Hand-over from my visit to a contract sheet-metal cutter. They run their cutting machines in two shifts and pay for every repair. Two people now load each sheet with a hoist. They want a floor-mounted column SCARA arm with a vacuum frame that takes one sheet off a stack and lays it on the machine. Shops like this one would take about 120 a year.

What they told me:

- Sheets are steel, 0.5 to 4 mm thick, from 1300 x 800 to 3000 x 1600 mm, 150 kg at most. They may lie up to 50 mm off centre.
- Sheet centres lie 1200 to 1700 mm from the column's axis, anywhere in an arc of 290°.
- The last sheet on a pallet is 100 mm above the floor. The tables are 1000 mm high.
- The lift should make 350 mm/s empty and 180 mm/s with a full sheet. A quarter turn with a full sheet may take 10 s.
- Sheets must land within ±3 mm, time after time.
- Duty is 100,000 sheets a year for ten years.
- The floor pad is 700 mm square, and a duct crosses at 2300 mm. Their hoist limits the machine to 600 kg.
- The site gives us 220 V with 3 kW, and air at 5.5 bar.
- If the air fails, a full sheet must stay held for two minutes. If the mains fail, nothing may sink.
- The air carries oily metal dust. Nobody is inside the fence while it runs.
- Their own fitters will change wear parts on site with ordinary tools, and want to buy those parts from the trade.

The control cabinet stands outside the fence and is a separate job. Price matters, but a stopped cutter costs them more: aim for the middle of the market, neither the cheapest nor a premium machine.

The designer's answer:

### Loads at full stretch

A full sheet weighs 150 × 9.81 = 1,471 N. I give the arm 840 + 1,060 = 1,900 mm of reach. At 1,700 mm the elbow is then still bent 53°, so the wrist can move in any direction.

I estimate 29 kg for the suction frame, 32 kg for the forearm and 58 kg for the first link with its carriage. With the sheet 50 mm off centre, the base then sees (150 × 1.95 + 29 × 1.9 + 32 × 1.24 + 58 × 0.5) × 9.81 = 4.1 kN m. Dead weight resists with only 650 × 9.81 × 0.305 = 1.9 kN m about the edge of a 610 mm floor plate, so the machine is anchored with four M20 and four M16.

### Four choices that set the layout

| Choice | Taken | Alternative | Why it loses |
|---|---|---|---|
| Shoulder | The whole column turns | Fixed column, joint on the carriage | The column blocks part of the 290° arc, and the lift must carry another large joint |
| Lift | Chain with counterweight | Chain alone | (150 + 119) × 9.81 × 0.0426 = 112 N m; the gearbox allows 88 |
| Cup bars | Hung on springs | Bolted up rigidly | A long sheet hangs on the corner cups: 1,471 / 4 = 368 N each, a factor of 1.5 |
| Arms | Welded sheet boxes | Castings | Patterns and cores for two large arms must be paid for by 120 machines a year |

### Turning 330° without tearing the leads

A slewing ring with 105 teeth of module 3 carries the turntable. The base servo gives 4 N m × 40 × 105/21 = 800 N m before losses; I count on 600. The sheet's inertia is 150 × 1.9² + 145 = 687 kg m², and about 900 with the arm. Speeding up at 12°/s² (0.21 rad/s²) asks 190 N m.

A jack screw slides the gearbox to set 0.08 mm of backlash. At the wrist that is 0.08 × 1,900 / 157.5 = 1.0 mm.

The pinion is a stock gear of C45, 30 mm wide with hardened teeth, for the fitters couldn't buy one of our own from the trade. If the brake alone stops the base, its teeth bear 800 / 0.1575 = 5.1 kN. That bends them with 5,080 / (30 × 3 × 0.33) = 171 MPa, and C45 yields at about 300.

The leads lie side by side as a band, clamped to the floor plate. Inside the ring support they wind just over two turns onto a drum under the turntable, and the winding opens and closes as the base swings ±165°.

### Lifting 1.3 m with a small gearbox

The column is 250 mm square tube, 8 mm thick, with a 96 kg counterweight inside. About 23 kg of the arm stays unbalanced, so a full sheet asks 1,471 + 226 = 1,700 N, or 72 N m at the 21-tooth sprocket, and 85 while it speeds up at 0.85 m/s². The 30:1 worm gearbox allows 64 N m at full speed and 88 at half speed. Full sheets therefore travel at half speed. The 85 rests on estimated masses, so the arm has to be weighed; if it's heavier, the lift must speed up more gently.

The motor's brake holds 4 × 30 / 0.0426 = 2,800 N, so I don't rely on the worm to lock. The duplex chain carries 2.64 kN against a standard breaking load of 31.1 kN, a factor of 12.

Two size 25 rails guide the carriage. Its blocks stand 195 mm apart. They are worst off with the elbow bent 45°, when a full sheet tips them with 3.1 kN m forward and 1.5 kN m sideways: 4.6 kN m / 0.195 m = 23.6 kN on a pair, or 11.8 kN each. At 26.5 kN dynamic rating that gives 50 × (26.5 / 11.8)³ = 570 km, if every sheet is a full one. An electric pump oils them.

### Elbow and wrist

The elbow's cycloidal reducer takes (150 × 1.11 + 29 × 1.06 + 32 × 0.4) × 9.81 = 2.06 kN m of tilt, and about 2.2 while the lift speeds up. It allows 2.7. If the mains fail under a sinking sheet, I estimate that the brake stops it at up to 3.9 m/s². The tilt then peaks at 2.06 × 13.7 / 9.81 = 2.9 kN m, a short overload that is still to be tested. Bringing about 355 kg m² to 25°/s in one second asks 155 N m; the drive is rated for 400.

The forearm is 82 mm deep. Along the box, the weakest section lies at the conduit hole in its lid: 1.7 kN m × 45 mm / 1.91 × 10⁶ mm⁴ = 40 MPa. S235 yields at 235, but the hole's notch and the welds at the hub have yet to be worked out for a million sheets.

The wrist has a strain wave reducer. The off-centre sheet tilts it with 150 × 9.81 × 0.05 = 74 N m; it allows 258. Turning the sheet, about 150 kg m², to 30°/s in one second asks 79 N m of the rated 87.

### Eight cups under a sheet that droops

Each cup seals at Ø94 mm and holds 0.8 bar × 6,940 mm² = 555 N. Its bar hangs on two preloaded springs of 5.5 N/mm. A bar with more than its share sinks up to 20 mm and passes load on. I estimate 266 N at worst on a cup with the sheet centred and at rest, and 400 N when the brake alone stops a sinking sheet.

Two ejectors feed four cups each, one the corners and one the inner cups. Either set holds 2,200 N, centred under the wrist, against 1,600 N with the lift speeding up. With the sheet 50 mm off, an inner cup then bears 1,600 / 4 × (1 + 50 / 155) = 529 N of its 555: too near to rely on until the arm centres itself (step 4). Reservoirs and check valves keep the vacuum if the air fails.

### What is made, and how

| Pieces | Material | Process, and what it asks |
|---|---|---|
| Floor plate, ring seat, turntable, carriage plate | S235 | Plasma cut, drilled; ring seat and block seats milled after welding |
| Drum, ring support, skirt, lead drum, link walls | S235 | Laser-cut strip, rolled; constant thickness |
| Link floors and lids, gussets, covers, trough | S235 | Laser cut, bent where needed |
| Column | S235 | Sawn tube; rail pads milled after welding |
| Counterweight | S235 | Flame- and plasma-cut slabs |
| Lift shaft, wrist hub | C45 | Turned |
| Motor adapters; adapter plate | 6061-T6 | Turned; laser cut |
| Frame members | 6063-T6 | Stock 30 x 60 profile, sawn and drilled |
| Cup bars | S235, zinc plated | Laser cut, drilled |
| Guides and spring pots; stems and bar pins | Brass; stainless 303 | Turned |
| Bar springs | Spring steel | Coiled, shot-peened |

Servos, reducers, slewing ring, pinion, rails, chain, cups and ejectors are bought. Three of the four servos are the same type, which keeps the buyer's spares few.

### Leads to the moving arm

Leads and air rise behind a partition that parts them from the counterweight. They cross to the carriage in a drag chain and arch over the elbow in a conduit. The last conduit, Ø28, hangs as a free loop to the frame. The gap under the forearm is 30 mm, so the adapter plate's screws are countersunk.

### Building it and getting back in

The pedestal comes first, then slewing ring, turntable and base drive. The column follows with its counterweight and rails, then lift drive, carriage, elbow, forearm, wrist and frame. Two swivel eyes of 0.4 t lift the machine.

For chain work, one bar locks the counterweight and another the carriage. Holes in the turntable reach the ring's screws and grease nipples. Conduits open and the small grommets are slit, so a lead can be changed with its plugs on.

### Check against the brief

| Target | Verdict |
|---|---|
| 150 kg | Met at full reach and steady half lift speed: 72 N m on the gearbox's 88; not yet surely while speeding up, 85 on 88, nor for the elbow's bearing when the mains fail under a sinking sheet: 2.9 kN m on 2.7, to be tested |
| 50 mm off centre | Missed for the smallest sheet: the cups cover 1,262 x 770 mm, so 1300 x 800 must be centred within 15 mm |
| Sheets from 0.5 mm | Missed for the largest thin ones: at 1 mm, a 3,000 mm sheet droops about 0.4 m at its ends, and the lips rise only 0.32 m over the table |
| Centres at 1200 to 1700 mm | Met: 827 to 1,900 |
| Arc of 290° | Met: 330° |
| Pick at 100 mm, table at 1000 mm | Met: between the limit switches the lips travel from 77 to 1,317 mm |
| Lift 350 and 180 mm/s | Met: 417 and about 208 |
| Quarter turn in 10 s | To be tested: 90/13 + 1.1 = 8 s |
| Land within ±3 mm | Missed: nothing measures where a sheet lies, so 50 mm off centre stays 50 mm off; the arm's own error is to be tested |
| One million sheets | To be tested; with about 1 m of loaded lift each, a million full sheets outlast the guide blocks, which are changed as wear parts |
| Pad 700 mm, height 2300 mm | Met: 610 and 2,080 |
| 600 kg | Met: 500 kg by design; my sum of the pieces is nearer 540, to be weighed |
| 3 kW | To be tested; 3 kW is an estimate |
| Air at 5.5 bar | To be tested: I estimate 1.1 bar lost on the way, so the ejectors must draw 0.8 bar on 4.4 |
| Oily metal dust | Not shown: the slewing ring is sealed, but rails and lift chain run bare; their covers or scrapers are to be worked out |
| Held two minutes without air | To be tested |
| Nothing sinks without mains | Met: the lift's brake holds 2,800 N against 1,700 N |
| Trade spares, ordinary tools | Met for rails, chain, drives, pinion and cups; missed for the cups' springs and guides, which are our own |
| Middle price | Not costed; bought parts have to be quoted, and made ones priced at 120 a year |

Four weak spots remain. Nothing parts two sheets that stick together, so the need for one sheet at a time is missed. The lift hangs on one chain with no fall arrest, so the fence is essential. The wrist has no hard stop and relies on the controller. The wrist conduit has 2 mm to spare under the forearm.

Next steps; none is in the model that follows yet, and all eight hold up its release:

1. Fit spring-applied clamps to the guide rails, closed only once the lift stands, and before the gate unlocks. Without the chain they must hold 2.64 kN; their size is to be worked out.
2. Set spreading magnets at the stack to part the sheets, and a double-sheet sensor on the frame to stop the lift. The magnets' size, a sensor that tells one sheet from two at 0.5 to 4 mm, and the way for its lead are to be worked out.
3. Get the elbow reducer's emergency-stop limit from its maker; if it is under 2.9 kN m, take the next size, which weighs more.
4. Place edge sensors at the stack, so that the arm centres itself on each sheet before it grips; where they stand for each size of sheet is to be worked out.
5. Swap the cups' springs and guides for bought spring plungers; which of them bear 400 N a cup is to be worked out.
6. Ask the buyer how long sheets of each thickness come; if any droop by nearly 0.32 m or more, outriggers with more cups have to be worked out.
7. Give the wrist a hard stop; for ±180° it needs a trailing dog, still to be sized.
8. Lengthen the wrist hub, to give the conduit more room under the forearm; by how much is to be worked out.

design.py (build123d, millimetres) builds the pieces and their assembly, and ends with product, the parts list, where each made piece names the folder of its shop programs. Its other words: bodies: what moves as one, the first standing still; joins: how the copies of a body hold; joints: a tree, each at 0 in the pose drawn; stops: copies that meet at the end of a range; couples: gears, screws, belts and cables; springs: their two ends; cables: drawn only; order: each copy with the way it comes from, and how far; show: about six seconds of the product at work; stands: false if it is held, hung or bolted down; mounted: what a wall, door or bench holds; slings: cloth or cord fast to two bodies; carries: the load of its use; yearly: how many are made in a year; spec: the ratings, loads, sizes and flows of such a product; drives: what moves each axis; tools: tool points with their payload; unit: two parts of one bought reducer or screw. Part 1 of 5:

FILE: design.py
"""Column SCARA sheet loader, 150 kg: turntable, chain lift, elbow and wrist, with an eight-cup vacuum frame."""

import math
from functools import cache

from build123d import *


def sin(angle):
    return math.sin(math.radians(angle))


def cos(angle):
    return math.cos(math.radians(angle))


def polar(r, angle, about=(0, 0)):
    return (about[0] + r * cos(angle), about[1] + r * sin(angle))


def bolt_circle(d, count, start=0, about=(0, 0)):
    return [polar(d / 2, start + k * 360 / count, about) for k in range(count)]


def grid(xs, ys):
    return [(x, y) for x in xs for y in ys]


def both(v, about=0):
    return (about - v, about + v)


# ---- Axes
LINK, FOREARM = 840, 1060  # base axis to elbow, elbow to wrist
ELBOW_POSE, WRIST_POSE = -73, 63.5
BASE_SWING, ELBOW_SWING, WRIST_SWING = 165, 130, 180
LIFT_DOWN, LIFT_UP = 505, 795

# ---- Standard parts
CLEAR = {3: 3.4, 4: 4.5, 5: 5.5, 6: 6.6, 8: 9, 10: 11, 12: 13.5, 14: 15.5}  # ISO 273 medium
PITCH = {3: 0.5, 4: 0.7, 5: 0.8, 6: 1, 8: 1.25, 10: 1.5, 12: 1.75, 14: 2}
CAP_HEAD = {3: (5.5, 2.5), 4: (7, 3), 5: (8.5, 4), 6: (10, 5), 8: (13, 6), 10: (16, 8), 12: (18, 10), 14: (21, 12)}  # ISO 4762: head, key
BUTTON_HEAD = {4: (7.6, 2.5), 5: (9.5, 3), 6: (10.5, 4), 8: (14, 5)}  # ISO 7380: head, key
SUNK_HEAD = {4: 8.96, 5: 11.2, 6: 13.44, 8: 17.92}  # ISO 10642
WASHER = {6: (6.4, 12, 1.6), 8: (8.4, 16, 1.6), 10: (10.5, 20, 2), 12: (13, 24, 2.5)}  # ISO 7089
KEYS = {14: (5, 2), 19: (6, 2.5), 32: (10, 3)}  # DIN 6885, by shaft: width, height over the shaft
GREASE_D, GREASE_PITCH, GREASE_STUD = 10, 1, 6  # DIN 71412
FIT, SEAM, GAP = 0.03, 0.05, 0.25  # play of a pilot on its diameter; a side at a weld, and at a loose joint
EDGE_BREAK = 0.5  # on the cut edges that lie open to the hand
BUFFER_D, BUFFER_H, BUFFER_STUD, BUFFER_TAP = 25, 30, 10, 15  # of base and lift: 55 J in a stroke of 15
BAR, STOP_W = 25, 35  # square bar of the dogs, and the width of the stops' flat bar
CLIP_T = 1.5
CONDUIT_D, CONDUIT_BORE, CONDUIT_HOLE = 28, 23, 36
CONDUIT_THREAD, CONDUIT_PITCH = 32, 1.5  # M32 x 1.5 to EN 60423
GROMMET_HOLE = 22  # passes a motor's plug; the slit grommet goes round the lead afterwards
SERVO_W, SERVO_BODY, SERVO_L, SERVO_PILOT, SERVO_PCD, SERVO_SHAFT, SERVO_REACH = 100, 116, 148, 95, 115, 19, 40
SERVO_FLANGE, SERVO_CAP, POWER_PLUG, ENCODER_PLUG = 10, 60, (78, 104), (55, 134)  # plugs: tip from the axis, height
POWER_D, WRIST_POWER_D, ENCODER_D, SIGNAL_D, VALVE_D, OIL_D, PLUG_GRIP = 9, 7, 6, 4, 5, 4, 8
SERVO_HOLES = bolt_circle(SERVO_PCD, 4, 45)
SMALL_W, SMALL_L, SMALL_PILOT, SMALL_PCD, SMALL_SHAFT, SMALL_REACH, SMALL_FLANGE = 60, 116, 50, 70, 14, 30, 7
SMALL_HOLES = bolt_circle(SMALL_PCD, 4, 45)
SMALL_PLUGS = ((-37, -11, 52), (-37, 11, 88))  # mouths of the power and the encoder plug

# ---- Pedestal
FLOOR_W, FLOOR_T, FLOOR_R = 610, 20, 25
CORNER_ANCHORS, CORNER_ANCHOR_D = grid(both(277), both(277)), 22  # M20 anchors
SIDE_ANCHORS, SIDE_ANCHOR_D = bolt_circle(568, 4), 18  # M16 anchors
EARTH_AT = (70, -190)
DRUM_D, DRUM_T, DRUM_H, RIB_T = 520, 6, 127, 12
INLET_Z, INLET_HOLE, INLET_D, INLET_PROUD, INLET_THREAD = 88, 46, 62, 6, 40
SUPPORT_D, SUPPORT_T, SUPPORT_H, SUPPORT_ARC = 360, 8, 51, 325
SEAT_Z, SEAT_D, SEAT_BORE, SEAT_T, SEAT_LIP = FLOOR_T + SUPPORT_H, SUPPORT_D + 4, 228, 22, 2
RING_Z, RING_D, RING_RACE, RING_BORE, RING_H, RING_STEP = SEAT_Z + SEAT_T, 304, 224, 144, 50, 10  # 011.20.224 to JB/T 2300
RING_OUTER_PCD, RING_SCREW, RING_HOLE, RING_TAP, LOW_HEAD = 272, 14, 16, 28, 8
RING_OUTER_HOLES, RING_INNER_HOLES = bolt_circle(RING_OUTER_PCD, 12, 15), bolt_circle(176, 12)
MODULE, RING_TEETH, PINION_TEETH, RING_FACE = 3, 105, 21, 40
BACKLASH = 0.04  # off each gear's tooth: the mesh is set to 0.08, which is 1 at full reach
STOP_R, BASE_STOP_L, BASE_STOP_Z, BASE_STOP_HOLE = 238, 26, 131, (-1, 0)
BASE_STOP_X = math.sqrt((DRUM_D / 2 - DRUM_T) ** 2 - (BASE_STOP_L / 2) ** 2) - STOP_W / 2
# The leads lie side by side as a band on edge: clamped under a shield outside the ring support, then wound like a clock spring round a drum under the turntable
BAND_W, BAND_H, BAND_R, BAND_Z, BAND_CLAMPS = 21, 37, 212, 42, (225, 135)
CLAMP_W, CLAMP_T, CLAMP_H, CLAMP_HOLES = 56, 20, 46, both(20)
CLAMP_SCREWS = [polar(BAND_R + u, a) for a in BAND_CLAMPS for u in CLAMP_HOLES]
SPIRAL_R, SPIRAL_EIGHTHS = (158, 64), 17
SHIELD_Z, SHIELD_T, SHIELD_R, SHIELD_FROM, SHIELD_ARC = RING_Z + SEAT_LIP, 1.5, (170, 250), 65, 220
SHIELD_SCREWS, LIP_Y, LIP_W, LIP_H = bolt_circle(480, 4, 75)[:3], -228, 60, 17
DRUM_HOLE, DRUM_COVER, DRUM_COVER_SCREWS, DRUM_HOLE_Z = (26, 52), (36, 68), both(15.5, 90), 60  # hand hole in the far side: degrees and height
LEAD_DRUM_D, LEAD_DRUM_Z, LEAD_DRUM_FROM, LEAD_DRUM_ARC, CURL_R, CURL_FLAT = 102, FLOOR_T + 4, 12, 215, 3, 4
ENTRY_D, ENTRY_T, ENTRY_HOLES = 74, 16, grid(both(29), (0,))

# ---- Turntable and base drive
RECESS = 2  # depth of a locating recess
TABLE_Z, TABLE_D, TABLE_T, TABLE_BORE = RING_Z + RING_H + RING_STEP - RECESS, 544, 24, 44
TABLE_TOP, RING_INNER_D = TABLE_Z + TABLE_T, RING_RACE - 2
HEAD_GROOVE = (248, 295)  # the table passes over the heads of the outer ring's screws
KEY_WAYS, KEY_WAY_D = [polar(RING_OUTER_PCD / 2, a) for a in both(45)], 16  # as the base turns, each of those screws comes under one
GEAR_PORT = polar(MODULE * RING_TEETH / 2, 155)  # greases the teeth
RING_PORT_ANGLES, NIPPLE_WAY_R, NIPPLE_WAY_D = (75, 255), 64, 20  # a grease gun reaches the raceway's nipples through the table
NIPPLE_WAYS = [polar(NIPPLE_WAY_R, a) for a in RING_PORT_ANGLES]
SKIRT_Z, SKIRT_T, SKIRT_H, RIM_H = 140, 2.5, 47, 25
DECK_Z, DECK_D, SHEET_T, RIM_BORE = TABLE_TOP + RIM_H, TABLE_D, 2, 538
DRIVE_AT = (-MODULE * (RING_TEETH + PINION_TEETH) / 2, 0)
PLANETARY_W, PLANETARY_L, PLANETARY_PILOT, PLANETARY_SHAFT, PLANETARY_RATIO = 105, 120, 90, 32, 40
PLANETARY_HOLES, PLANETARY_TAP = bolt_circle(120, 4, 45), 19
PLANETARY_SCREWS = [(x + DRIVE_AT[0], y) for x, y in PLANETARY_HOLES]
PLANETARY_FLANGE, PLANETARY_SPIGOT, PLANETARY_SHOULDER, PLANETARY_TIP = 16, 14, -16, -66
MESH_TRAVEL, JACK_Z, JACK_L = 1, 168, 40  # a jack screw slides the gearbox along its seat to set the mesh
JACK_WAY, DRIVE_SEAT_DEEP, PINION_WAY = 12, PLANETARY_SPIGOT + 0.5, 72
PINION_Z, PINION_W, PINION_KEY, PINION_HUB = TABLE_TOP + PLANETARY_TIP, 30, KEYS[PLANETARY_SHAFT][0], 50  # a stock gear, as long as the shaft
PINION_L = TABLE_TOP + PLANETARY_SHOULDER - PINION_Z
END_WASHER_D, END_WASHER_T, END_WASHER_HOLLOW = 38, 6, (33, 0.5)  # hollow over the shaft's end, so that it clamps the hub
STRIKER_D, STRIKER_H = 25, 30  # meets a buffer 1.5 degrees past the swing
HOME_AT, HOME_Z, HOME_L, HOME_PITCH = polar(STOP_R, 160), BASE_STOP_Z + BAR / 2 + 2, 50, 1  # set 2 over the base stop
RIM_SCREWS = [polar(260, a) for a in (22, 74, 126)]  # of one half
FOOT_SCREWS = [(-200, 139), (-155, 139)]  # of the drive cover, one side
DECK_SCREWS = [(x, s * y) for s in (1, -1) for x, y in RIM_SCREWS + FOOT_SCREWS]
COVER_BACK, COVER_ARC, COVER_FLAT, COVER_CORNER, COVER_H, COVER_END = 262, 25, 4, 22, 284, -124
COVER_FOOT_X, COVER_FOOT_W, BEND_R = (-212, -143), 21, 2
LID_Z, LID_LUG_X, LID_LUG_W, LID_LUG_T = DECK_Z + SHEET_T + COVER_H, (-207, -142), 16, 6

# ---- Column
FOOT_T, FOOT_X, FOOT_W = 14, (-134, 175), 340
COLUMN_Z, COLUMN_W, COLUMN_T, COLUMN_R, COLUMN_TOP = TABLE_TOP + FOOT_T, 250, 8, 20, 1905
FACE = COLUMN_W / 2
FOOT_HOLES = grid((-115, -45, 55, 140), both(150)) + grid((155,), both(45))
DOWELS, DOWEL_D, DOWEL_WAY = [(-80, 150), (97, -150)], 10, 10.3  # they guide the foot down, and the screws hold it
HEAD_T, HEAD_FRONT, CHAIN_WAY = 15, 157, (26, 54)
HEAD_TOP = COLUMN_TOP + HEAD_T
HEAD_SCREWS = grid((-101, -44), (-105,))  # close the two tapped holes by which the column hangs for painting
WINDOW, HATCH = (145, 700, 880), (116, 1158, 1612)  # in the back: width, from, to
HATCH_COVER, HATCH_SCREWS = (160, 1135, 1635), grid(both(70), (1148, 1345, 1622))
SERVICE, SERVICE_RISES = (150, 240, 390), (0, 1410)  # two in the far side: to the slewing ring's screws and nipples, and to the locked counterweight's anchor
SERVICE_COVER, SERVICE_SCREWS = (190, 225, 405), grid(both(85), (240, 390))
GUARD, GUARD_T, GUARD_SCREWS = (140, 680, 900), 4, grid(both(55), (690, 890))  # inside the window, keeps hands off the leads
RAIL_Y, RAIL_Z, RAIL_L, RAIL_W, RAIL_H, RAIL_PITCH, RAIL_SINK = 90, 224, 1680, 23, 22, 60, 9  # HG 25
RAIL_HOLES = [RAIL_PITCH / 2 + k * RAIL_PITCH for k in range(RAIL_L // RAIL_PITCH)]
PAD_X, PAD_T, PAD_FLAT = (-18, 14), 5, 8  # about the rail, which lies against a milled shoulder
PAD_L, PAD_Z = RAIL_L / 2 - 20, both(RAIL_L / 4, RAIL_Z + RAIL_L / 2)  # two under each rail, each within the mill's travel, with room for the cutter at its ends
BLOCK_W, BLOCK_L, BLOCK_H, BLOCK_HOLES = 70, 84, 36, grid(both(28.5), both(22.5))  # HGW 25 CC
EYE_AT, EYE_SHANK = (72, 1297), 17  # the two swivel eyes lift the robot, with its arm folded
EYE_BOSS_D, EYE_BOSS_T = 30, 10
LANE_Y, DOG_Z, DOG_L, LIFT_STOP_L, BUFFER_X = 39, 950, 30, 20, 144  # each end of the lift has two stops, buffers and dogs
LOW_STOP_Z, HIGH_STOP_Z = DOG_Z - LIFT_DOWN - BAR / 2 - BUFFER_H, COLUMN_TOP - LIFT_STOP_L
HIGH_DOG_Z = HIGH_STOP_Z - BUFFER_H - LIFT_UP - BAR / 2
SWITCH_LEAD = 30  # a switch stops the lift this far before its buffer
SWITCH_Z, SWITCH_T, SWITCH_HOLES = (LOW_STOP_Z + BUFFER_H + SWITCH_LEAD, HIGH_STOP_Z - BUFFER_H - SWITCH_LEAD), 7, both(10)
INNER_CLIP, INNER_CLIPS, FRONT_CLIP, FRONT_CLIPS = 16, grid((-69,), (1230, 1530)), 4, grid((-63,), (700, 1150, 1600))  # bore and screws
COLUMN_EARTH = (-75, 310)
PUMP_Z, PUMP_HOLES = 610, both(74)
BOARD_AT, BOARD_W, BOARD_L, BOARD_T, BOARD_SPACE = (80, 375), 52, 130, 1.6, 8
BOARD_HOLES = grid(both(61), both(21))
SOCKETS = {"trunk": (-7, -17), "ejector 1": (-42.5, 17), "ejector 2": (-23, 17), "beacon": (-6, 17), "lubricator": (7, 17), "home": (21, 17), "low": (35, 17), "high": (49, 17)}
REAR_WAYS = [((-75, 215), 40), ((75, 215), 40), ((-45, 512), GROMMET_HOLE)]  # lead holes: place, diameter
SIDE_WAYS = [((-76, 330), 50), ((-32, 1858), GROMMET_HOLE)]
FRONT_WAYS = [((-LANE_Y, 218), GROMMET_HOLE)]
HEAD_WAY = (-100, 5)
PARTITION_AT, PARTITION_TURN, PARTITION_T, PARTITION_Z = (-82, -57), 50, 1.5, 250  # its bend; it parts the leads from the counterweight

# ---- Lift drive and counterweight
SHAFT_X, WORM_FOOT, WORM_Y, WORM_CENTRES, WORM_RATIO = 97, 60, -78, 50, 30  # NMRV 050
SHAFT_Z, WORM_L, WORM_W, WORM_H, WORM_HUB, WORM_BORE, WORM_FLANGE = HEAD_TOP + WORM_FOOT, 120, 85, 144, 92, 25, 77
WORM_HOLES, WORM_RIM, WORM_WEB, STUD_L, STUD_PROUD = grid(both(40), both(35)), 7, 52, 30, 18
CHAIN_PITCH, CHAIN_ROLLER, CHAIN_ROW, CHAIN_W, SPROCKET_TEETH = 12.7, 8.51, 6.96, 28.4, 21  # ISO 606 08B-2
CHAIN_R = CHAIN_PITCH / 2 / sin(180 / SPROCKET_TEETH)
CHAIN_X, CHAIN_PIN_Z, CHAIN_PIN_D, CHAIN_END_L = SHAFT_X + CHAIN_R, 1100, 4.45, 3 * CHAIN_PITCH
CHAIN_EYE = 6.5  # round an anchor's pin: its two fingers take the place of the chain's last inner link
SPROCKET_Y, SPROCKET_SET, SHAFT_END, SHAFT_COLLAR, JOURNAL_D = (-11, 32), 22, 96, 32, 20
SHAFT_KEY, SHAFT_KEYS = (8, 7, 4), ((WORM_Y, 63), (10, 32))  # DIN 6885: width, height, seat; middle and length of each
PILLOW_Y, PILLOW_H, PILLOW_L, PILLOW_W, PILLOW_FOOT, PILLOW_HOLES = 75, 33.3, 127, 38, 14, both(47.5)  # UCP 204
RISER_H = 26
SHIM_T = WORM_FOOT - PILLOW_H - RISER_H  # chosen at assembly, to bring the pillow block in line with the gearbox
WEIGHT_X, WEIGHT_Z, WEIGHT_W, SLAB_T, SLABS, END_PLATE_T = 26, 1045, 224, 80, 3, 40  # nearly as heavy as the empty arm
WEIGHT_BACK, WEIGHT_FRONT, WEIGHT_SLANT = -102, 85, (68, 60)  # about the rods; the partition passes its slanted corner
WEIGHT_TOP = WEIGHT_Z + SLABS * SLAB_T + 2 * END_PLATE_T
ROD_Y, ROD_D, ROD_SEAT, ROD_TAP, BUSH_D, TIE_Y, TIE_L = 92, 16, 10, 20, 20, 50, 320
ROD_WAY, BUSH_L, TIE_SINK, TIE_SINK_D = 22, 20, 17, 30
# For work on the chain, a bar of 16 through the far wall holds the counterweight, and another through its plate pins the carriage to the front wall
LOCK_LIFT, LOCK_X, LOCK_D, LOCK_DEEP, CARRIAGE_LOCK = -300, 72, 16.5, 50, (0, 830)
LOCK_Z = WEIGHT_TOP - LOCK_LIFT - END_PLATE_T - SLAB_T / 2
HEAD_BUFFER = (WEIGHT_X, 0)  # under the head plate, for the counterweight
ROD_L, ROD_SEAT_D = COLUMN_TOP - TABLE_TOP + ROD_SEAT - 2, ROD_D + 0.25
ROD_PLACES, ROD_LEAD_IN = grid((WEIGHT_X,), both(ROD_Y)), 1
ANCHOR_X, ANCHOR_PIN, ANCHOR_STUD = SHAFT_X - CHAIN_R, 20, 23

# ---- Drag chain and trough
TROUGH_X, TROUGH_Z, TROUGH_DEEP, TROUGH_T, HOOD_Z, HOOD_TOP, HOOD_FRONT = (-110, -42), 225, 80, 1.5, 1043, 1149, 13
TROUGH_MID, TROUGH_W = sum(TROUGH_X) / 2, TROUGH_X[1] - TROUGH_X[0]
BRACKET_Z, BRACKET_T, BRACKET_W, BRACKET_LEG, BRACKET_HOLES, BRACKET_TAP = (420, 900), 4, 30, 32, both(14), 22
DRAG_X, DRAG_Y, DRAG_R, DRAG_H, DRAG_W, DRAG_LINKS, DRAG_PAD = 61, -166, 77, 40, 72, 9, 6
DRAG_Z = 555  # to clear the deck at the lowest lift
DRIVER_WAY = 11  # to the drag chain's screws
DRAG_FIXED_Z, DRAG_MOVING_Z, DRAG_END, DRAG_HOLES, DRAG_EXIT = 1022, 1060, 1093, both(17), 970

# ---- Carriage and first link
BLOCK_X, BLOCK_Z = FACE + PAD_T + BLOCK_H, (852.5, 1047.5)
SKIM, BLOCK_STEP = 1, 2
CARRIAGE_X, CARRIAGE_T, CARRIAGE_W, CARRIAGE_Z, CARRIAGE_H = BLOCK_X - BLOCK_STEP, 20, 270, 810, 285
ROOT_X, BLOCK_SINK, BLOCK_SINK_D = CARRIAGE_X + CARRIAGE_T, 9, 14
BLOCK_SEAT_Y = (-53, RAIL_Y - BLOCK_W / 2)  # the far blocks lie against their step
BLOCK_SCREWS = [(y + u, z + v) for y, z in grid(both(RAIL_Y), BLOCK_Z) for u, v in BLOCK_HOLES]
OIL_Z, OIL_SCREWS, OIL_WAYS, OIL_WAY_D = 1068, both(20), grid(both(36), (1022,)), 10
EAR_T, EAR_L, EAR_Z = 8, 67, 1027
CHEEK_T, CHEEK_GAP, CHAIN_PIN_HOLE = 10, 3.5, 4.5
LINK_Z, LINK_H, LINK_T, LINK_FLOOR_T = 895, 115, 5, 12
LINK_R, LINK_TAPER = 113, 0.2  # round a reducer that bears the full sheet
LINK_WALL = 8  # at the open tip the wall carries the elbow without the lid
LINK_OPEN, LINK_WAY, LINK_WAY_D = 110, (220 - LINK, -20), 44  # the lid ends short of the elbow
LINK_DRAINS, DRAIN_D = grid((-150, -385), both(20)), 9
LINK_HAND_HOLES = grid((-250, -515), (0,))  # in the floor, to lay the leads
LINK_CONDUIT, LINK_LEADS = (-160, 0), grid((-133,), both(25))
GUSSET_T, GUSSET_Y, GUSSET_L, GUSSET_H, GUSSET_TIP, GUSSET_HEEL = 10, 90, 505, 84, 12, 58
GUSSET_HOLES = [((29, -42), 36), ((98, -36), 34), ((169, -29), 28), ((240, -23), 22), ((311, -16), 16)]

# ---- Elbow: RV-100N reducer
RV_D, RV_PILOT, RV_OUTPUT, RV_FLANGE, RV_COLLAR, RV_DROP, RV_RATIO = 208, 179, 150, 26, 16, 32, 161
RV_Z, RV_CASE_HOLES, RV_OUTPUT_HOLES = LINK_Z + LINK_FLOOR_T - SKIM, bolt_circle(194, 16, 11.25), bolt_circle(104, 8, 22.5)
RV_PLAY = 0.15  # both seats are milled in weldments; the motor is centred by its adapter
RV_SEAT, RV_OUTPUT_SEAT, RV_FACE_D = RV_PILOT + RV_PLAY, RV_OUTPUT + RV_PLAY, RV_D + 1
ELBOW_ADAPTER_H, ELBOW_ADAPTER_FLANGE, ELBOW_ADAPTER_BOSS, ELBOW_ADAPTER_TAP = 40, 24, 150, 18
ELBOW_PORT = (64, 0)  # the reducer is filled with grease here, from above beside the motor, and drained by the plug under it
RV_RING, RV_CORD, RV_GROOVE = RV_PILOT - 3, 2, (RV_FLANGE + 5, RV_FLANGE + 7.7)  # its O-ring is squeezed by a quarter
PAD_RING, PAD_CORD, PAD_GROOVE_W, PAD_GROOVE_DEEP = 125, 2.5, 3.3, 1.9  # seals the output face; the screws inside it are set in liquid gasket
INPUT_GEAR_L, ELBOW_STOP_R, ELBOW_STOP_L, ELBOW_STOP_H, ELBOW_OVERRUN = 80, 117, 50, 16, 2
ELBOW_BUFFER_D, ELBOW_BUFFER_H, ELBOW_BUFFERS = 15, 25, (-17, 0, 17)

# ---- Forearm
ARM_Z, ARM_H, ARM_R, ARM_TAPER, ARM_WALL, ARM_T, ARM_ROOT = 795, 82, 63, 0.2, 4, 5, 56.2
ARM_TOP, HUB_D, HUB_T, ELBOW_PAD_T = ARM_Z + ARM_H, 168, 6, 20
ELBOW_RECESS, HUB_BORE = ARM_TOP - RV_Z + RV_DROP, HUB_D - 2 * HUB_T
ELBOW_PAD_D, PLUG_D, PLUG_PITCH, PLUG_L = HUB_BORE - 2 * SEAM, 24, 1.5, 14
HAND_HOLE, HUB_COVER_D, HUB_COVER_SCREWS = 124, 150, bolt_circle(138, 4, 45)
HUB_FLOOR_T = 12  # keeps the hub round against the thrust of the forearm's floor
ARM_OPEN, WRIST_PAD_L, WRIST_PAD_T = 72, 80, 10
ARM_CONDUIT, WRIST_CONDUIT, BEACON_AT = (168 - FOREARM, 0), (-108, 24), (-170, 0)
CONDUIT_ELBOW_TURN, CONDUIT_ELBOW_RISE, CONDUIT_ELBOW_L = 125, 19, 26  # the wrist conduit's fitting
BEACON_HOLES = bolt_circle(76, 3, 60)

# ---- Wrist: SHG-25 strain wave unit
WAVE_D, WAVE_OUTPUT, WAVE_BORE, WAVE_H, WAVE_DROP, WAVE_TAP, WAVE_RATIO = 110, 85, 63, 22, 12, 11, 160
WAVE_Z, WAVE_WAY, WAVE_CASE_HOLES, WAVE_OUTPUT_HOLES = ARM_Z + WRIST_PAD_T - RECESS, 88, bolt_circle(102, 12), bolt_circle(77, 16)
WRIST_ADAPTER_Z, WRIST_ADAPTER_D = WAVE_Z + WAVE_H - RECESS, 116
WRIST_ADAPTER_H, WRIST_ADAPTER_FLANGE, WRIST_ADAPTER_BOSS, WRIST_ADAPTER_TAP = 17, 8, 84, 12
WAVE_RING, OUTPUT_RING, WAVE_CORD, WAVE_GROOVE = 90, 66, 1.5, 1.15  # its O-rings are squeezed by a quarter
GENERATOR_L, WRIST_HUB_D, WRIST_SPIGOT, OUTPUT_WASHER = 47, 100, 25, (8.4, 15, 1.6)  # ISO 7092
HUB_HOLES, HUB_TAP, HUB_SINK, HUB_SINK_D, HUB_POCKET, HUB_POCKET_D = bolt_circle(50, 8, 22.5), 14, 5, 8, 5, 20

# ---- Suction frame
FRAME_Z, PROFILE_W, PROFILE_H, FRAME_W, FRAME_L, CAP_T = 695, 30, 60, 600, 1192, 4  # so that the conduit passes under the forearm
FRAME_TOP, SIDE_X, CROSS_L = FRAME_Z + PROFILE_H, (FRAME_W - PROFILE_W) / 2, FRAME_W - 2 * PROFILE_W
INNER_Y, TIE_X = 155, 145
CROSS_Y, TIE_MEMBER_L = (*both((FRAME_L - PROFILE_W) / 2), *both(INNER_Y)), 2 * INNER_Y - PROFILE_W
SLOT_W, SLOT_LIP, SLOT_ROOM, SLOT_DEEP, CORE_D, CORES = 8.2, 2.2, 16.4, 9, 6.8, both(15)  # 30 series, slot 8
CORE_TAP, FRAME_HEAD_WAY, FRAME_SCREW_WAY = 20, 14.5, 8.2
ADAPTER_W, ADAPTER_L, ADAPTER_T = 2 * TIE_X + PROFILE_W, 2 * INNER_Y + PROFILE_W, 10
ADAPTER_SCREWS = grid((-110, 0, 110), both(INNER_Y)) + grid(both(TIE_X), (0,))
EJECTOR_Y, EJECTOR_L, EJECTOR_W, EJECTOR_H, EJECTOR_HOLES = 50, 100, 24, 60, both(35)
TANK_Y, TANK_D, TANK_L, TANK_DROP, TANK_PORT, TANK_HOLES = 102, 72, 248, 40, 90, both(60)
CUP_X, CUP_BAR_W, CUP_BAR_T, CUP_BAR_END = 335, 40, 8, 25
CUP_BAR_Z = FRAME_Z - CUP_BAR_T
CUPS = grid(both(CUP_X), CROSS_Y)
# All four bars hang on soft, preloaded springs inside the cross members: a bar that has its share sinks, so the cups share stiff and drooping sheets alike
POT_X, POT_D, POT_BORE, POT_FLOOR, POT_FLANGE_D, POT_FLANGE_T, POT_PLAY = 235, 25, 23, 2.5, 27, 1.5, 0.1
PIN_D, PIN_BODY, PIN_HEAD_D, PIN_HEAD_T, PIN_NECK, PIN_THREAD, PIN_SLOT = 12, 16, 22, 2.5, 8, 12, (2, 1.2)
BAR_TRAVEL, BAR_ROCK = 20, 0.5  # a bar rocks on the necks of its pins as it bends
POT_H = PROFILE_H - BAR_ROCK
BAR_SPRING_L, BAR_SPRING_D, BAR_SPRING_WIRE, BAR_SPRING_COILS, BAR_SPRING_FREE = POT_H - POT_FLOOR - PIN_HEAD_T, 22.5, 2.5, 9, 78  # 5.5 N/mm: 130 to 240 N, 500 to 920 MPa
GUIDE_Z, GUIDE_L, GUIDE_D, STEM_D, STEM_BAR, STEM_THREAD, STEM_TRAVEL = 675, 36, 16, 10, 12, 13, 25
CUP_TOP, CUP_D, CUP_H, NIPPLE_AF, NIPPLE_H, NIPPLE_STUD, G14 = 578, 100, 26, 19, 30, 9, 13.16
PORT_Z, PORT_DEEP, AIR_BORE, R18, G14_PITCH, R18_PITCH = 7.5, 9, 5, 9.73, 1.337, 0.907  # G1/4 to ISO 228; R1/8 to ISO 7, which seals in its thread
FITTING_STUD, FITTING_L = 6, 23
CUP_SEAL = (13.3, 18, 1.5)  # for G1/4
NIPPLE_Z = CUP_TOP + CUP_SEAL[2]
STEM_Z = NIPPLE_Z + NIPPLE_H
STEM_L, SPRING_L, SPRING_D, SPRING_WIRE = GUIDE_Z + GUIDE_L - STEM_Z, GUIDE_Z - STEM_Z, 15.5, 1.4
SPRING_COILS, SPRING_FREE = 16, 83
TUBE_D, TEE_ARM, TEE_PROUD, TEE_LUG, LUG_T = 8, 20, 12, 15, 4
AIR_SWITCH_L = 50
HANGER_AT, HANGER_DROP, HANGER_STUD = (TIE_X, 0), 64, 8  # holds the wrist conduit under the frame
TEE_Y, UNION_Y, CORNER_Y = 70, 250, 470  # along the long members
TEE_X, UNION_X, CORNER_X = -40, 120, 190  # along the inner members

# ---- Places: a piece's z toward the front (+x), the back, the near side (-y), the far side or the floor
FRONT, NEAR = Plane.YZ.location, Plane.XZ.location
BACK, FAR, DOWN = Rot(0, 0, 180) * FRONT, Rot(0, 0, 180) * NEAR, Rot(180, 0, 0)
TIP = Pos(LINK, 0, 0)
ELBOW = TIP * Rot(0, 0, ELBOW_POSE)
HAND = ELBOW * Pos(FOREARM, 0, 0)
WRIST = HAND * Rot(0, 0, WRIST_POSE)
UNDER = Plane(DOWN)
LOW, HIGH = (Align.CENTER, Align.CENTER, Align.MIN), (Align.CENTER, Align.CENTER, Align.MAX)


# ---- Features that many pieces share


def holes(points, d, on=Plane.XY, depth=None):
    """Holes square to a plane: right through, or depth deep under it."""
    with Locations(on), Locations(*points):
        if depth:
            Cylinder(d / 2, depth, align=HIGH, mode=Mode.SUBTRACT)
        else:
            Hole(d / 2)


def level(z):
    return Plane.XY.offset(z)


def disc(d, z0, z1, points=((0, 0),), on=Plane.XY, mode=Mode.ADD):
    with Locations(on.offset(z0)), Locations(*points):
        Cylinder(d / 2, z1 - z0, align=LOW, mode=mode)


def block(xs, ys, zs, mode=Mode.ADD):
    with Locations((xs[0], ys[0], zs[0])):
        Box(xs[1] - xs[0], ys[1] - ys[0], zs[1] - zs[0], align=Align.MIN, mode=mode)


def lead_in(at, d, z, side=1, size=0.5):
    """A chamfer on the mouth of a bore; side -1 if the mouth looks down."""
    with Locations(Pos(*at, z) * Rot(90 - 90 * side, 0, 0)):
        Cone(d / 2 - size, d / 2 + size, 2 * size, align=HIGH, mode=Mode.SUBTRACT)


def break_edges(part, below=EDGE_BREAK, above=EDGE_BREAK):
    """Chamfers the cut edges of a plate or strip, on its lowest and its highest face; a side that looks into a weldment has none."""
    for side, size in ((0, below), (-1, above)):
        if size:
            chamfer(part.faces().sort_by(Axis.Z)[side].edges(), size)


def break_rims(points, d, on):
    """Chamfers the mouths of holes in a plane."""
    with Locations(on):
        for at in points:
            lead_in(at, d, 0, size=EDGE_BREAK)


def sunk_holes(points, d, z):
    """Clearance holes for countersunk screws, from the face at z."""
    with Locations(level(z)), Locations(*points):
        CounterSinkHole(CLEAR[d] / 2, SUNK_HEAD[d] / 2, counter_sink_angle=90)


def sector(bore, d, z0, z1, start, angle, mode=Mode.ADD):
    """Part of a ring about z, counter-clockwise from the angle start."""
    revolve(Rot(0, 0, start) * section(tube_section(bore, d, z0, z1)), Axis.Z, angle, mode=mode)


def broken(*corners):
    """The corners (r, z) of a turned section; a third number chamfers that corner."""
    points = []
    for k, (r, z, *size) in enumerate(corners):
        for other in (corners[k - 1], corners[(k + 1) % len(corners)]) if size else ():
            share = size[0] / math.dist((r, z), other[:2])
            points.append((r + (other[0] - r) * share, z + (other[1] - z) * share))
        points += [] if size else [(r, z)]
    return points


def section(points):
    """Half of a round piece's section, to be revolved about z."""
    with BuildSketch(Plane.XZ) as s:
        Polygon(*points, align=None)
    return s.sketch


def tube_section(bore, d, z0, z1, edge=0):
    corners = [(bore / 2, z0), (d / 2, z0), (d / 2, z1), (bore / 2, z1)]
    return broken(*[(*c, edge) if edge else c for c in corners])


def gear_outline(teeth):
    """Involute teeth, 20 degrees, with one tooth on +x."""
    pitch = MODULE * teeth / 2
    base, root, tip = pitch * cos(20), pitch - 1.25 * MODULE, pitch + MODULE

    def involute(r):
        roll = math.sqrt(max(r * r / base**2 - 1, 0))
        return roll - math.atan(roll)

    def half(r):
        return math.degrees((math.pi * MODULE - 2 * BACKLASH) / 4 / pitch + involute(pitch) - involute(r))

    start = max(base, pitch - MODULE)
    radii = [start + (tip - start) * (k / 4) ** 1.5 for k in range(5)]
    foot = 180 / teeth - math.degrees(0.2 * MODULE / root)
    fillet_points = [(start, half(start)), (0.7 * root + 0.3 * start, 0.7 * half(start) + 0.3 * foot), (root, foot)]
    with BuildSketch() as s:
        with BuildLine():
            edges = []
            for a in (k * 360 / teeth for k in range(teeth)):
                b = a + 360 / teeth
                edges += [Edge.make_spline([Vector(polar(r, a + way * half(r))) for r in radii]) for way in (-1, 1)]
                edges += [Edge.make_line(polar(tip, a - half(tip)), polar(tip, a + half(tip)))]
                edges += [Edge.make_three_point_arc(*[polar(r, a + way * angle) for r, angle in fillet_points]) for way in (-1, 1)]
                edges += [Edge.make_line(polar(root, a + foot), polar(root, b - foot))]
            add(edges)
        make_face()
    return s.sketch


def side_point(r, taper, back):
    """A point on the +y flank of a link with a round tip of radius r about the origin, back from where the flank leaves the tip."""
    return (r * sin(taper) - back * cos(taper), r * cos(taper) + back * sin(taper))


def flank_length(r, taper, x):
    """How far the flank runs from the tip back to x."""
    return (r * sin(taper) - x) / cos(taper)


def flip(point):
    return (point[0], -point[1])


def link_plan(r, taper, x):
    """A link seen from above: a round tip about the origin, and flanks that widen back to x."""
    start, root = side_point(r, taper, 0), side_point(r, taper, flank_length(r, taper, x))
    with BuildSketch() as s:
        with BuildLine():
            Polyline(start, root, flip(root), flip(start))
            ThreePointArc(flip(start), (r, 0), start)
        make_face()
    return s.sketch


def wall_plan(r, t, taper, length):
    """A strip of thickness t rolled round a link's tip, with square ends."""
    with BuildSketch() as s:
        with BuildLine():
            ends = [side_point(r, taper, 0), side_point(r, taper, length), side_point(r - t, taper, length), side_point(r - t, taper, 0)]
            Polyline(*ends)
            Polyline(*map(flip, ends))
            ThreePointArc(ends[0], (r, 0), flip(ends[0]))
            ThreePointArc(ends[3], (r - t, 0), flip(ends[3]))
        make_face()
    return s.sketch


def channel_plan(width, leg, t, r):
    """A U of sheet: its back on y = 0, its legs toward +y."""
    with BuildSketch() as s:
        with Locations((0, leg)):
            RectangleRounded(width, 2 * leg, r + t)
            RectangleRounded(width - 2 * t, 2 * (leg - t), r, mode=Mode.SUBTRACT)
            Rectangle(2 * width, 2 * leg, align=(Align.CENTER, Align.MIN), mode=Mode.SUBTRACT)
    return s.sketch


# ---- Pedestal


def make_floor_plate():
    with BuildPart() as p:
        with BuildSketch():
            RectangleRounded(FLOOR_W, FLOOR_W, FLOOR_R)
        extrude(amount=FLOOR_T)
        break_edges(p)
        for points, d in ((CORNER_ANCHORS, CORNER_ANCHOR_D), (SIDE_ANCHORS, SIDE_ANCHOR_D)):
            holes(points, d)
            break_rims(points, d, level(FLOOR_T))
        holes([EARTH_AT, *CLAMP_SCREWS], 6)
        holes(SHIELD_SCREWS, 5)
    return p.part


DRUM_FACES = [Plane((*polar(DRUM_D / 2, a), DRUM_HOLE_Z - FLOOR_T), (*polar(1, a + 90), 0), (*polar(1, a), 0)) for a in DRUM_COVER_SCREWS]


def make_drum():
    with BuildPart() as p:
        revolve(section(tube_section(DRUM_D - 2 * DRUM_T, DRUM_D, 0, DRUM_H)), Axis.Z)
        holes([(0, INLET_Z - FLOOR_T)], INLET_HOLE, Plane.XZ.offset(DRUM_D / 2), 3 * DRUM_T)
        sector(DRUM_D - 4 * DRUM_T, DRUM_D + DRUM_T, *both(DRUM_HOLE[1] / 2, DRUM_HOLE_Z - FLOOR_T), 90 - DRUM_HOLE[0] / 2, DRUM_HOLE[0], Mode.SUBTRACT)
        for face in DRUM_FACES:
            holes([(0, 0)], 5, face, DRUM_T + 1)
    return p.part


DRUM_COVER_FROM = 90 - DRUM_COVER[0] / 2


def make_drum_cover():
    angle, height = DRUM_COVER
    with BuildPart() as p:
        sector(DRUM_D, DRUM_D + 2 * SHEET_T, 0, height, 0, angle)
        for a in DRUM_COVER_SCREWS:
            holes([(0, height / 2)], CLEAR[5], Plane.YZ.rotated((0, 0, a - DRUM_COVER_FROM)).offset(DRUM_D / 2))
    return p.part


def make_lead_shield():
    """Lies between the leads and the pinion; its lip stands before the inlet."""
    rise, relief = BEND_R + SHIELD_T, 3
    with BuildPart() as p:
        sector(2 * SHIELD_R[0], 2 * SHIELD_R[1], 0, SHIELD_T, SHIELD_FROM, SHIELD_ARC)
        block(both(LIP_W / 2 + relief), (-DRUM_D, LIP_Y + BEND_R + 1), (0, SHIELD_T), Mode.SUBTRACT)
        with BuildSketch(Plane.YZ):
            with Locations((LIP_Y - SHIELD_T + 2 * LIP_H, 2 * LIP_H)):
                RectangleRounded(4 * LIP_H, 4 * LIP_H, rise)
                RectangleRounded(4 * LIP_H - 2 * SHIELD_T, 4 * LIP_H - 2 * SHIELD_T, BEND_R, mode=Mode.SUBTRACT)
            with Locations((LIP_Y, 0)):
                Rectangle(2 * (BEND_R + relief), 2 * LIP_H, mode=Mode.INTERSECT)
        extrude(amount=LIP_W / 2, both=True)
        holes(SHIELD_SCREWS, CLEAR[5])
    return p.part


def make_drum_rib():
    """A shoulder, a hollow sweep and a toe."""
    with BuildPart() as p:
        with BuildSketch():
            with BuildLine():
                Polyline((110, 0), (0, 0), (0, 96), (10, 96))
                RadiusArc((10, 96), (34, 76), 25)
                RadiusArc((34, 76), (94, 20), -78)
                RadiusArc((94, 20), (110, 0), 21)
            make_face()
        extrude(amount=RIB_T)
    return p.part


def make_ring_support():
    """An open hoop: the leads pass through its gap."""
    with BuildPart() as p:
        revolve(section(tube_section(SUPPORT_D - 2 * SUPPORT_T, SUPPORT_D, 0, SUPPORT_H)), Axis.Z, SUPPORT_ARC)
    return p.part


SEAT_REGISTER = RING_D + 2 * FIT
SEAT_PINS, SEAT_PIN_D = bolt_circle(332, 4, 45), 9  # pin it on the welding jig


def make_ring_seat():
    with BuildPart() as p:
        with BuildSketch():
            Circle(SEAT_D / 2)
        extrude(amount=SEAT_T + SEAT_LIP)
        holes([(0, 0)], SEAT_BORE)
        holes([(0, 0)], SEAT_REGISTER, level(SEAT_T + SEAT_LIP), SEAT_LIP)
        lead_in((0, 0), SEAT_REGISTER, SEAT_T + SEAT_LIP)
        holes(RING_OUTER_HOLES, RING_SCREW)
        holes(SEAT_PINS, SEAT_PIN_D)
    return p.part


def inlet_section(bore):
    return broken((bore / 2, -DRUM_T - 2), (INLET_HOLE / 2 - 2 * GAP, -DRUM_T - 2, 0.5), (INLET_HOLE / 2 - 2 * GAP, 0), (INLET_D / 2, 0), (INLET_D / 2, INLET_PROUD, 1), (bore / 2, INLET_PROUD))


def make_inlet_boss():
    """Threaded M40 x 1.5 for the base connector."""
    with BuildPart() as p:
        revolve(section(inlet_section(INLET_THREAD)), Axis.Z)
    return p.part


def make_base_stop():
    with BuildPart() as p:
        Box(STOP_W, BAR, BASE_STOP_L, align=LOW)
        holes([BASE_STOP_HOLE], 8)
    return p.part


# ---- Turntable
JACK_FACE, JACK_DEEP = Plane((-TABLE_D / 2, 0, JACK_Z - TABLE_Z), (0, -1, 0), (-1, 0, 0)), TABLE_D / 2 + DRIVE_AT[0] - PLANETARY_PILOT / 2


def make_turntable():
    with BuildPart() as p:
        with BuildSketch():
            Circle(TABLE_D / 2)
            Circle(TABLE_BORE / 2, mode=Mode.SUBTRACT)
        extrude(amount=TABLE_T)
        holes([(0, 0)], RING_INNER_D + 2 * FIT, UNDER, RECESS)
        lead_in((0, 0), RING_INNER_D + 2 * FIT, 0, -1)
        revolve(section(tube_section(*HEAD_GROOVE, 0, RECESS)), Axis.Z, mode=Mode.SUBTRACT)
        holes(RING_INNER_HOLES, CLEAR[RING_SCREW])
        holes(KEY_WAYS, KEY_WAY_D)
        holes(NIPPLE_WAYS, NIPPLE_WAY_D)
        holes(ENTRY_HOLES, CLEAR[5])
        holes([DRIVE_AT], PINION_WAY)
        with BuildSketch(level(TABLE_T)):
            with Locations(DRIVE_AT):
                SlotCenterToCenter(MESH_TRAVEL, PLANETARY_PILOT + FIT)
        extrude(amount=-DRIVE_SEAT_DEEP, mode=Mode.SUBTRACT)
        holes([(0, 0)], 8, JACK_FACE, JACK_DEEP + 1)
        holes(PLANETARY_SCREWS, 8, level(TABLE_T), PLANETARY_TAP)
        holes(FOOT_HOLES, 10)
        holes(DOWELS, DOWEL_D)
        holes(DECK_SCREWS, 5)
        holes([HOME_AT], 12)
        holes([GEAR_PORT], GREASE_D)
        holes(ROD_PLACES, ROD_SEAT_D, level(TABLE_T), ROD_SEAT)
        for place in ROD_PLACES:
            lead_in(place, ROD_SEAT_D, TABLE_T, size=ROD_LEAD_IN)
    return p.part


LEAD_DRUM_H = TABLE_Z + RECESS - LEAD_DRUM_Z


def make_lead_drum():
    """An open shell for the leads to wind on; they pass in between its curled edges."""
    curl = CURL_R + SHEET_T
    with BuildSketch() as edge:
        with Locations((LEAD_DRUM_D / 2 - curl, CURL_FLAT)):
            Circle(curl)
            Circle(CURL_R, mode=Mode.SUBTRACT)
            Rectangle(2 * curl, curl, align=(Align.CENTER, Align.MIN), mode=Mode.INTERSECT)
        with Locations((LEAD_DRUM_D / 2, 0)):
            Rectangle(SHEET_T, CURL_FLAT, align=(Align.MAX, Align.MIN))
    with BuildPart() as p:
        sector(LEAD_DRUM_D - 2 * SHEET_T, LEAD_DRUM_D, 0, LEAD_DRUM_H, 0, LEAD_DRUM_ARC)
        for turn in (DOWN, Rot(0, 0, LEAD_DRUM_ARC)):
            extrude(turn * edge.sketch, LEAD_DRUM_H, (0, 0, 1))
    return p.part


SKIRT_BORE = TABLE_D + 2 * SEAM


def make_skirt():
    with BuildPart() as p:
        revolve(section(tube_section(SKIRT_BORE, SKIRT_BORE + 2 * SKIRT_T, 0, SKIRT_H, EDGE_BREAK)), Axis.Z)
        holes([(0, JACK_Z - SKIRT_Z)], JACK_WAY, Plane(BACK).offset(TABLE_D), TABLE_D)
    return p.part


def make_deck_rim():
    """Stands on the turntable, a step inside the skirt."""
    with BuildPart() as p:
        revolve(section(tube_section(RIM_BORE, RIM_BORE + 2 * SKIRT_T, 0, RIM_H)), Axis.Z)
    return p.part


def make_deck():
    """One half; the other is the same sheet turned over."""
    with BuildSketch() as drive_bay:
        Circle(COVER_BACK - 10)
        Rectangle(DECK_D, 2 * (FACE - COLUMN_R), align=(Align.MAX, Align.CENTER), mode=Mode.INTERSECT)
    with BuildPart() as p:
        with BuildSketch():
            Circle(DECK_D / 2)
            with Locations((0, GAP)):
                Rectangle(2 * DECK_D, DECK_D, align=(Align.CENTER, Align.MIN), mode=Mode.INTERSECT)
            RectangleRounded(COLUMN_W + 2, COLUMN_W + 2, COLUMN_R + 1, mode=Mode.SUBTRACT)
            add(drive_bay.sketch, mode=Mode.SUBTRACT)
        extrude(amount=SHEET_T)
        break_edges(p)
        holes(RIM_SCREWS + FOOT_SCREWS, CLEAR[5])
    return p.part


def pinion_section(bore):
    tip = MODULE * (PINION_TEETH + 2) / 2
    return broken((bore / 2, 0, 0.5), (tip, 0, 1), (tip, PINION_W, 1), (PINION_HUB / 2, PINION_W), (PINION_HUB / 2, PINION_L, 1), (bore / 2, PINION_L, 0.5))


PINION_BORE, PINION_KEYWAY = PLANETARY_SHAFT + 0.02, PLANETARY_SHAFT / 2 + 3.3  # DIN 6885


def make_pinion():
    with BuildPart() as p:
        revolve(section(pinion_section(PINION_BORE)), Axis.Z)
        extrude(gear_outline(PINION_TEETH), PINION_L, mode=Mode.INTERSECT)
        block((0, PINION_KEYWAY), both(PINION_KEY / 2), (0, PINION_L), Mode.SUBTRACT)
    return p.part


END_WASHER = broken((CLEAR[8] / 2, END_WASHER_HOLLOW[1]), (END_WASHER_HOLLOW[0] / 2, END_WASHER_HOLLOW[1]), (END_WASHER_HOLLOW[0] / 2, 0), (END_WASHER_D / 2, 0, 0.5), (END_WASHER_D / 2, END_WASHER_T, 0.5), (SUNK_HEAD[8] / 2, END_WASHER_T), (CLEAR[8] / 2, END_WASHER_T - (SUNK_HEAD[8] - CLEAR[8]) / 2))


def make_end_washer():
    with BuildPart() as p:
        revolve(section(END_WASHER), Axis.Z)
    return p.part


def make_base_striker():
    with BuildPart() as p:
        disc(STRIKER_D, 0, STRIKER_H)
    return p.part


def cover_points(inset):
    """The drive cover's +y half from the back forward: end of the back's arc, start, middle and end of the corner, end of the side."""
    arc = polar(COVER_BACK - inset, 180 - COVER_ARC)
    flat = polar(COVER_FLAT, 90 - COVER_ARC, arc)
    centre = polar(COVER_CORNER - inset, -COVER_ARC, flat)
    side = polar(COVER_CORNER - inset, 90, centre)
    return arc, flat, polar(COVER_CORNER - inset, 135 - COVER_ARC / 2, centre), side, (COVER_END, side[1])


COVER_Y = cover_points(0)[-1][1]
LID_SCREWS = grid(LID_LUG_X, both(COVER_Y - SHEET_T - LID_LUG_W / 2))

def cover_plan(inset):
    arc, flat, corner, side, end = cover_points(inset)
    with BuildSketch() as s:
        with BuildLine():
            ThreePointArc(flip(arc), (inset - COVER_BACK, 0), arc)
            for turn in (tuple, flip):
                Line(turn(arc), turn(flat))
                ThreePointArc(turn(flat), turn(corner), turn(side))
                Line(turn(side), turn(end))
            Line(end, flip(end))
        make_face()
    return s.sketch


def make_drive_cover():
    """The wall, with a foot folded outward on each side."""
    (x0, x1), rise = COVER_FOOT_X, BEND_R + SHEET_T
    with BuildPart() as p:
        extrude(cover_plan(0), COVER_H, (0, 0, 1))
        extrude(cover_plan(SHEET_T), COVER_H, (0, 0, 1), mode=Mode.SUBTRACT)
        block((x0 - SHEET_T, x1 + SHEET_T), both(COVER_Y + 1), (0, rise + SHEET_T), Mode.SUBTRACT)
        for side in (1, -1):
            with BuildSketch(Plane.YZ.offset(x0)):
                with Locations((side * (COVER_Y - SHEET_T + 2 * COVER_FOOT_W), COVER_FOOT_W)):
                    RectangleRounded(4 * COVER_FOOT_W, 2 * COVER_FOOT_W, rise)
                    RectangleRounded(4 * COVER_FOOT_W - 2 * SHEET_T, 2 * (COVER_FOOT_W - SHEET_T), BEND_R, mode=Mode.SUBTRACT)
                Rectangle(2 * (COVER_Y + COVER_FOOT_W), 4 * rise, mode=Mode.INTERSECT)
            extrude(amount=x1 - x0)
        holes(FOOT_SCREWS + [flip(s) for s in FOOT_SCREWS], CLEAR[5])
    return p.part


def make_drive_cover_lid():
    with BuildPart() as p:
        with BuildSketch():
            add(cover_plan(0))
            RectangleRounded(COLUMN_W + 2, COLUMN_W + 2, COLUMN_R + 1, mode=Mode.SUBTRACT)
        extrude(amount=SHEET_T)
        holes(LID_SCREWS, CLEAR[5])
    return p.part


def make_lid_lug():
    with BuildPart() as p:
        Box(LID_LUG_W, LID_LUG_W, LID_LUG_T, align=LOW)
        holes([(0, 0)], 5)
    return p.part


# ---- Column: on the planes of its four faces the second coordinate is the height over the floor
COLUMN_FRONT = Plane((FACE, 0, -COLUMN_Z), (0, 1, 0), (1, 0, 0))
COLUMN_BACK = Plane((-FACE, 0, -COLUMN_Z), (0, -1, 0), (-1, 0, 0))
COLUMN_NEAR = Plane((0, -FACE, -COLUMN_Z), (1, 0, 0), (0, -1, 0))
COLUMN_FAR = Plane((0, FACE, -COLUMN_Z), (-1, 0, 0), (0, 1, 0))
RAIL_SCREWS = grid(both(RAIL_Y), [RAIL_Z + z for z in RAIL_HOLES])
SWITCH_SCREWS = [(-LANE_Y, z + v) for z in SWITCH_Z for v in SWITCH_HOLES]
BRACKET_SCREWS = grid([TROUGH_MID + u for u in BRACKET_HOLES], BRACKET_Z)
PUMP_SCREWS = grid(PUMP_HOLES, (PUMP_Z + 28,))
SERVICE_TAPS = [(u, z + rise) for rise in SERVICE_RISES for u, z in SERVICE_SCREWS]
BOARD_SCREWS = [(BOARD_AT[0] + v, BOARD_AT[1] + u) for u, v in BOARD_HOLES]
COLUMN_TAPS = [  # face, places, thread
    (COLUMN_FRONT, RAIL_SCREWS, 6),
    (COLUMN_FRONT, SWITCH_SCREWS + FRONT_CLIPS, 4),
    (COLUMN_BACK, HATCH_SCREWS, 5),
    (COLUMN_BACK, [*PUMP_SCREWS, (-COLUMN_EARTH[0], COLUMN_EARTH[1])], 6),
    (COLUMN_BACK, [(-y, z) for y, z in INNER_CLIPS], 4),
    (COLUMN_BACK, [(-y, z) for y, z in BOARD_SCREWS], 3),
    (COLUMN_NEAR, BRACKET_SCREWS, 5),
    (COLUMN_NEAR, [EYE_AT], 10),
    (COLUMN_FAR, [(-EYE_AT[0], EYE_AT[1])], 10),
    (COLUMN_FAR, SERVICE_TAPS, 5),
]
COLUMN_WAYS = [(COLUMN_BACK, (-y, z), d) for (y, z), d in REAR_WAYS] + [(COLUMN_NEAR, *w) for w in SIDE_WAYS] + [(COLUMN_FRONT, *w) for w in FRONT_WAYS]
COLUMN_WAYS += [(COLUMN_BACK, place, CLEAR[4]) for place in GUARD_SCREWS] + [(COLUMN_FAR, (-LOCK_X, LOCK_Z), LOCK_D), (COLUMN_FRONT, (CARRIAGE_LOCK[0], CARRIAGE_LOCK[1] + LOCK_LIFT), LOCK_D)]
OPENING_R, SERVICE_OPENINGS = 10, [(SERVICE[0], SERVICE[1] + rise, SERVICE[2] + rise) for rise in SERVICE_RISES]


def make_column():
    with BuildPart() as p:
        with BuildSketch():
            RectangleRounded(COLUMN_W, COLUMN_W, COLUMN_R)
            RectangleRounded(COLUMN_W - 2 * COLUMN_T, COLUMN_W - 2 * COLUMN_T, COLUMN_R - COLUMN_T, mode=Mode.SUBTRACT)
        extrude(amount=COLUMN_TOP - COLUMN_Z)
        chamfer(p.faces().sort_by(Axis.Z)[-1].outer_wire().edges(), EDGE_BREAK)
        for face, (width, z0, z1) in ((COLUMN_BACK, WINDOW), (COLUMN_BACK, HATCH), *[(COLUMN_FAR, opening) for opening in SERVICE_OPENINGS]):
            with BuildSketch(face):
                with Locations((0, (z0 + z1) / 2)):
                    RectangleRounded(width, z1 - z0, OPENING_R)
            extrude(amount=-COLUMN_T, mode=Mode.SUBTRACT)
        for wall in (p.faces().sort_by(Axis.X)[0], p.faces().sort_by(Axis.Y)[-1]):
            chamfer(wall.inner_wires().edges(), EDGE_BREAK)
        for face, points, thread in COLUMN_TAPS:
            holes(points, thread, face, COLUMN_T + 1)
        for face, point, d in COLUMN_WAYS:
            holes([point], d, face, COLUMN_T + 1)
            break_rims([point], d, face)
    return p.part


PARTITION_H, PARTITION_FAR = COLUMN_TOP - PARTITION_Z, FACE - COLUMN_T - SEAM
PARTITION_LEG = (PARTITION_FAR + PARTITION_AT[1] - PARTITION_T * sin(PARTITION_TURN)) / cos(PARTITION_TURN)


def make_lead_partition():
    """From the far wall along the counterweight's back, then along its slanted corner to the near wall."""
    (x, y), t = PARTITION_AT, PARTITION_T
    end, knee = polar(PARTITION_LEG, PARTITION_TURN - 90, PARTITION_AT), (x - t, y - t * sin(PARTITION_TURN / 2) / cos(PARTITION_TURN / 2))
    with BuildPart() as p:
        with BuildSketch() as s:
            Polygon((x - t, PARTITION_FAR), knee, polar(t, PARTITION_TURN + 180, end), end, PARTITION_AT, (x, PARTITION_FAR), align=None)
            for corner, radius in ((PARTITION_AT, BEND_R), (knee, BEND_R + t)):
                fillet(s.vertices().sort_by_distance(corner)[0], radius)
        extrude(amount=PARTITION_H, dir=(0, 0, 1))
    return p.part


def make_column_foot():
    with BuildPart() as p:
        with BuildSketch():
            with Locations((sum(FOOT_X) / 2, 0)):
                RectangleRounded(FOOT_X[1] - FOOT_X[0], FOOT_W, COLUMN_R)
            RectangleRounded(COLUMN_W - 2 * COLUMN_T, COLUMN_W - 2 * COLUMN_T, COLUMN_R - COLUMN_T, mode=Mode.SUBTRACT)
        extrude(amount=FOOT_T)
        holes(FOOT_HOLES, CLEAR[10])
        holes(DOWELS, DOWEL_WAY)
        for place in DOWELS:
            lead_in(place, DOWEL_WAY, 0, -1, ROD_LEAD_IN)
    return p.part


WORM_SCREWS = [(SHAFT_X + u, WORM_Y + v) for u, v in WORM_HOLES]
PILLOW_SCREWS = [(SHAFT_X + u, PILLOW_Y) for u in PILLOW_HOLES]


def make_head_plate():
    with BuildPart() as p:
        with BuildSketch() as s:
            with Locations((-FACE, 0)):
                Rectangle(FACE + HEAD_FRONT, COLUMN_W, align=(Align.MIN, Align.CENTER))
            fillet(s.vertices().group_by(Axis.X)[0], COLUMN_R)
            with Locations((ANCHOR_X, 0)):
                RectangleRounded(*CHAIN_WAY, 6, mode=Mode.SUBTRACT)
            with Locations((FACE + CHAIN_WAY[0], 0)):
                RectangleRounded(2 * CHAIN_WAY[0], CHAIN_WAY[1], 3, mode=Mode.SUBTRACT)
        extrude(amount=HEAD_T)
        break_edges(p)
        holes(WORM_SCREWS, 8)
        holes(PILLOW_SCREWS, 10)
        holes(ROD_PLACES, CLEAR[8])
        holes([HEAD_WAY], GROMMET_HOLE)
        holes([HEAD_BUFFER, *HEAD_SCREWS], 8)
    return p.part


PAD_HOLES = [(0, z - RAIL_L / 4) for z in RAIL_HOLES if z < RAIL_L / 2]


def make_rail_pad():
    """Tapped through with the column's wall; its shoulder is on -x."""
    with BuildPart() as p:
        block(PAD_X, both(PAD_L / 2), (0, PAD_FLAT))
        block((-RAIL_W / 2, PAD_X[1]), both(PAD_L / 2), (PAD_T, PAD_FLAT), Mode.SUBTRACT)
        holes(PAD_HOLES, 6)
    return p.part


def wall_cover(width, z0, z1, screws, edge=0):
    with BuildPart() as p:
        with BuildSketch():
            RectangleRounded(width, z1 - z0, 4, align=(Align.CENTER, Align.MIN))
        extrude(amount=SHEET_T)
        break_edges(p, edge, edge)
        holes([(u, z - z0) for u, z in screws], CLEAR[5])
    return p.part


def make_hatch_cover():
    """Too long for the tumbler, so its edges are chamfered."""
    return wall_cover(*HATCH_COVER, HATCH_SCREWS, EDGE_BREAK)
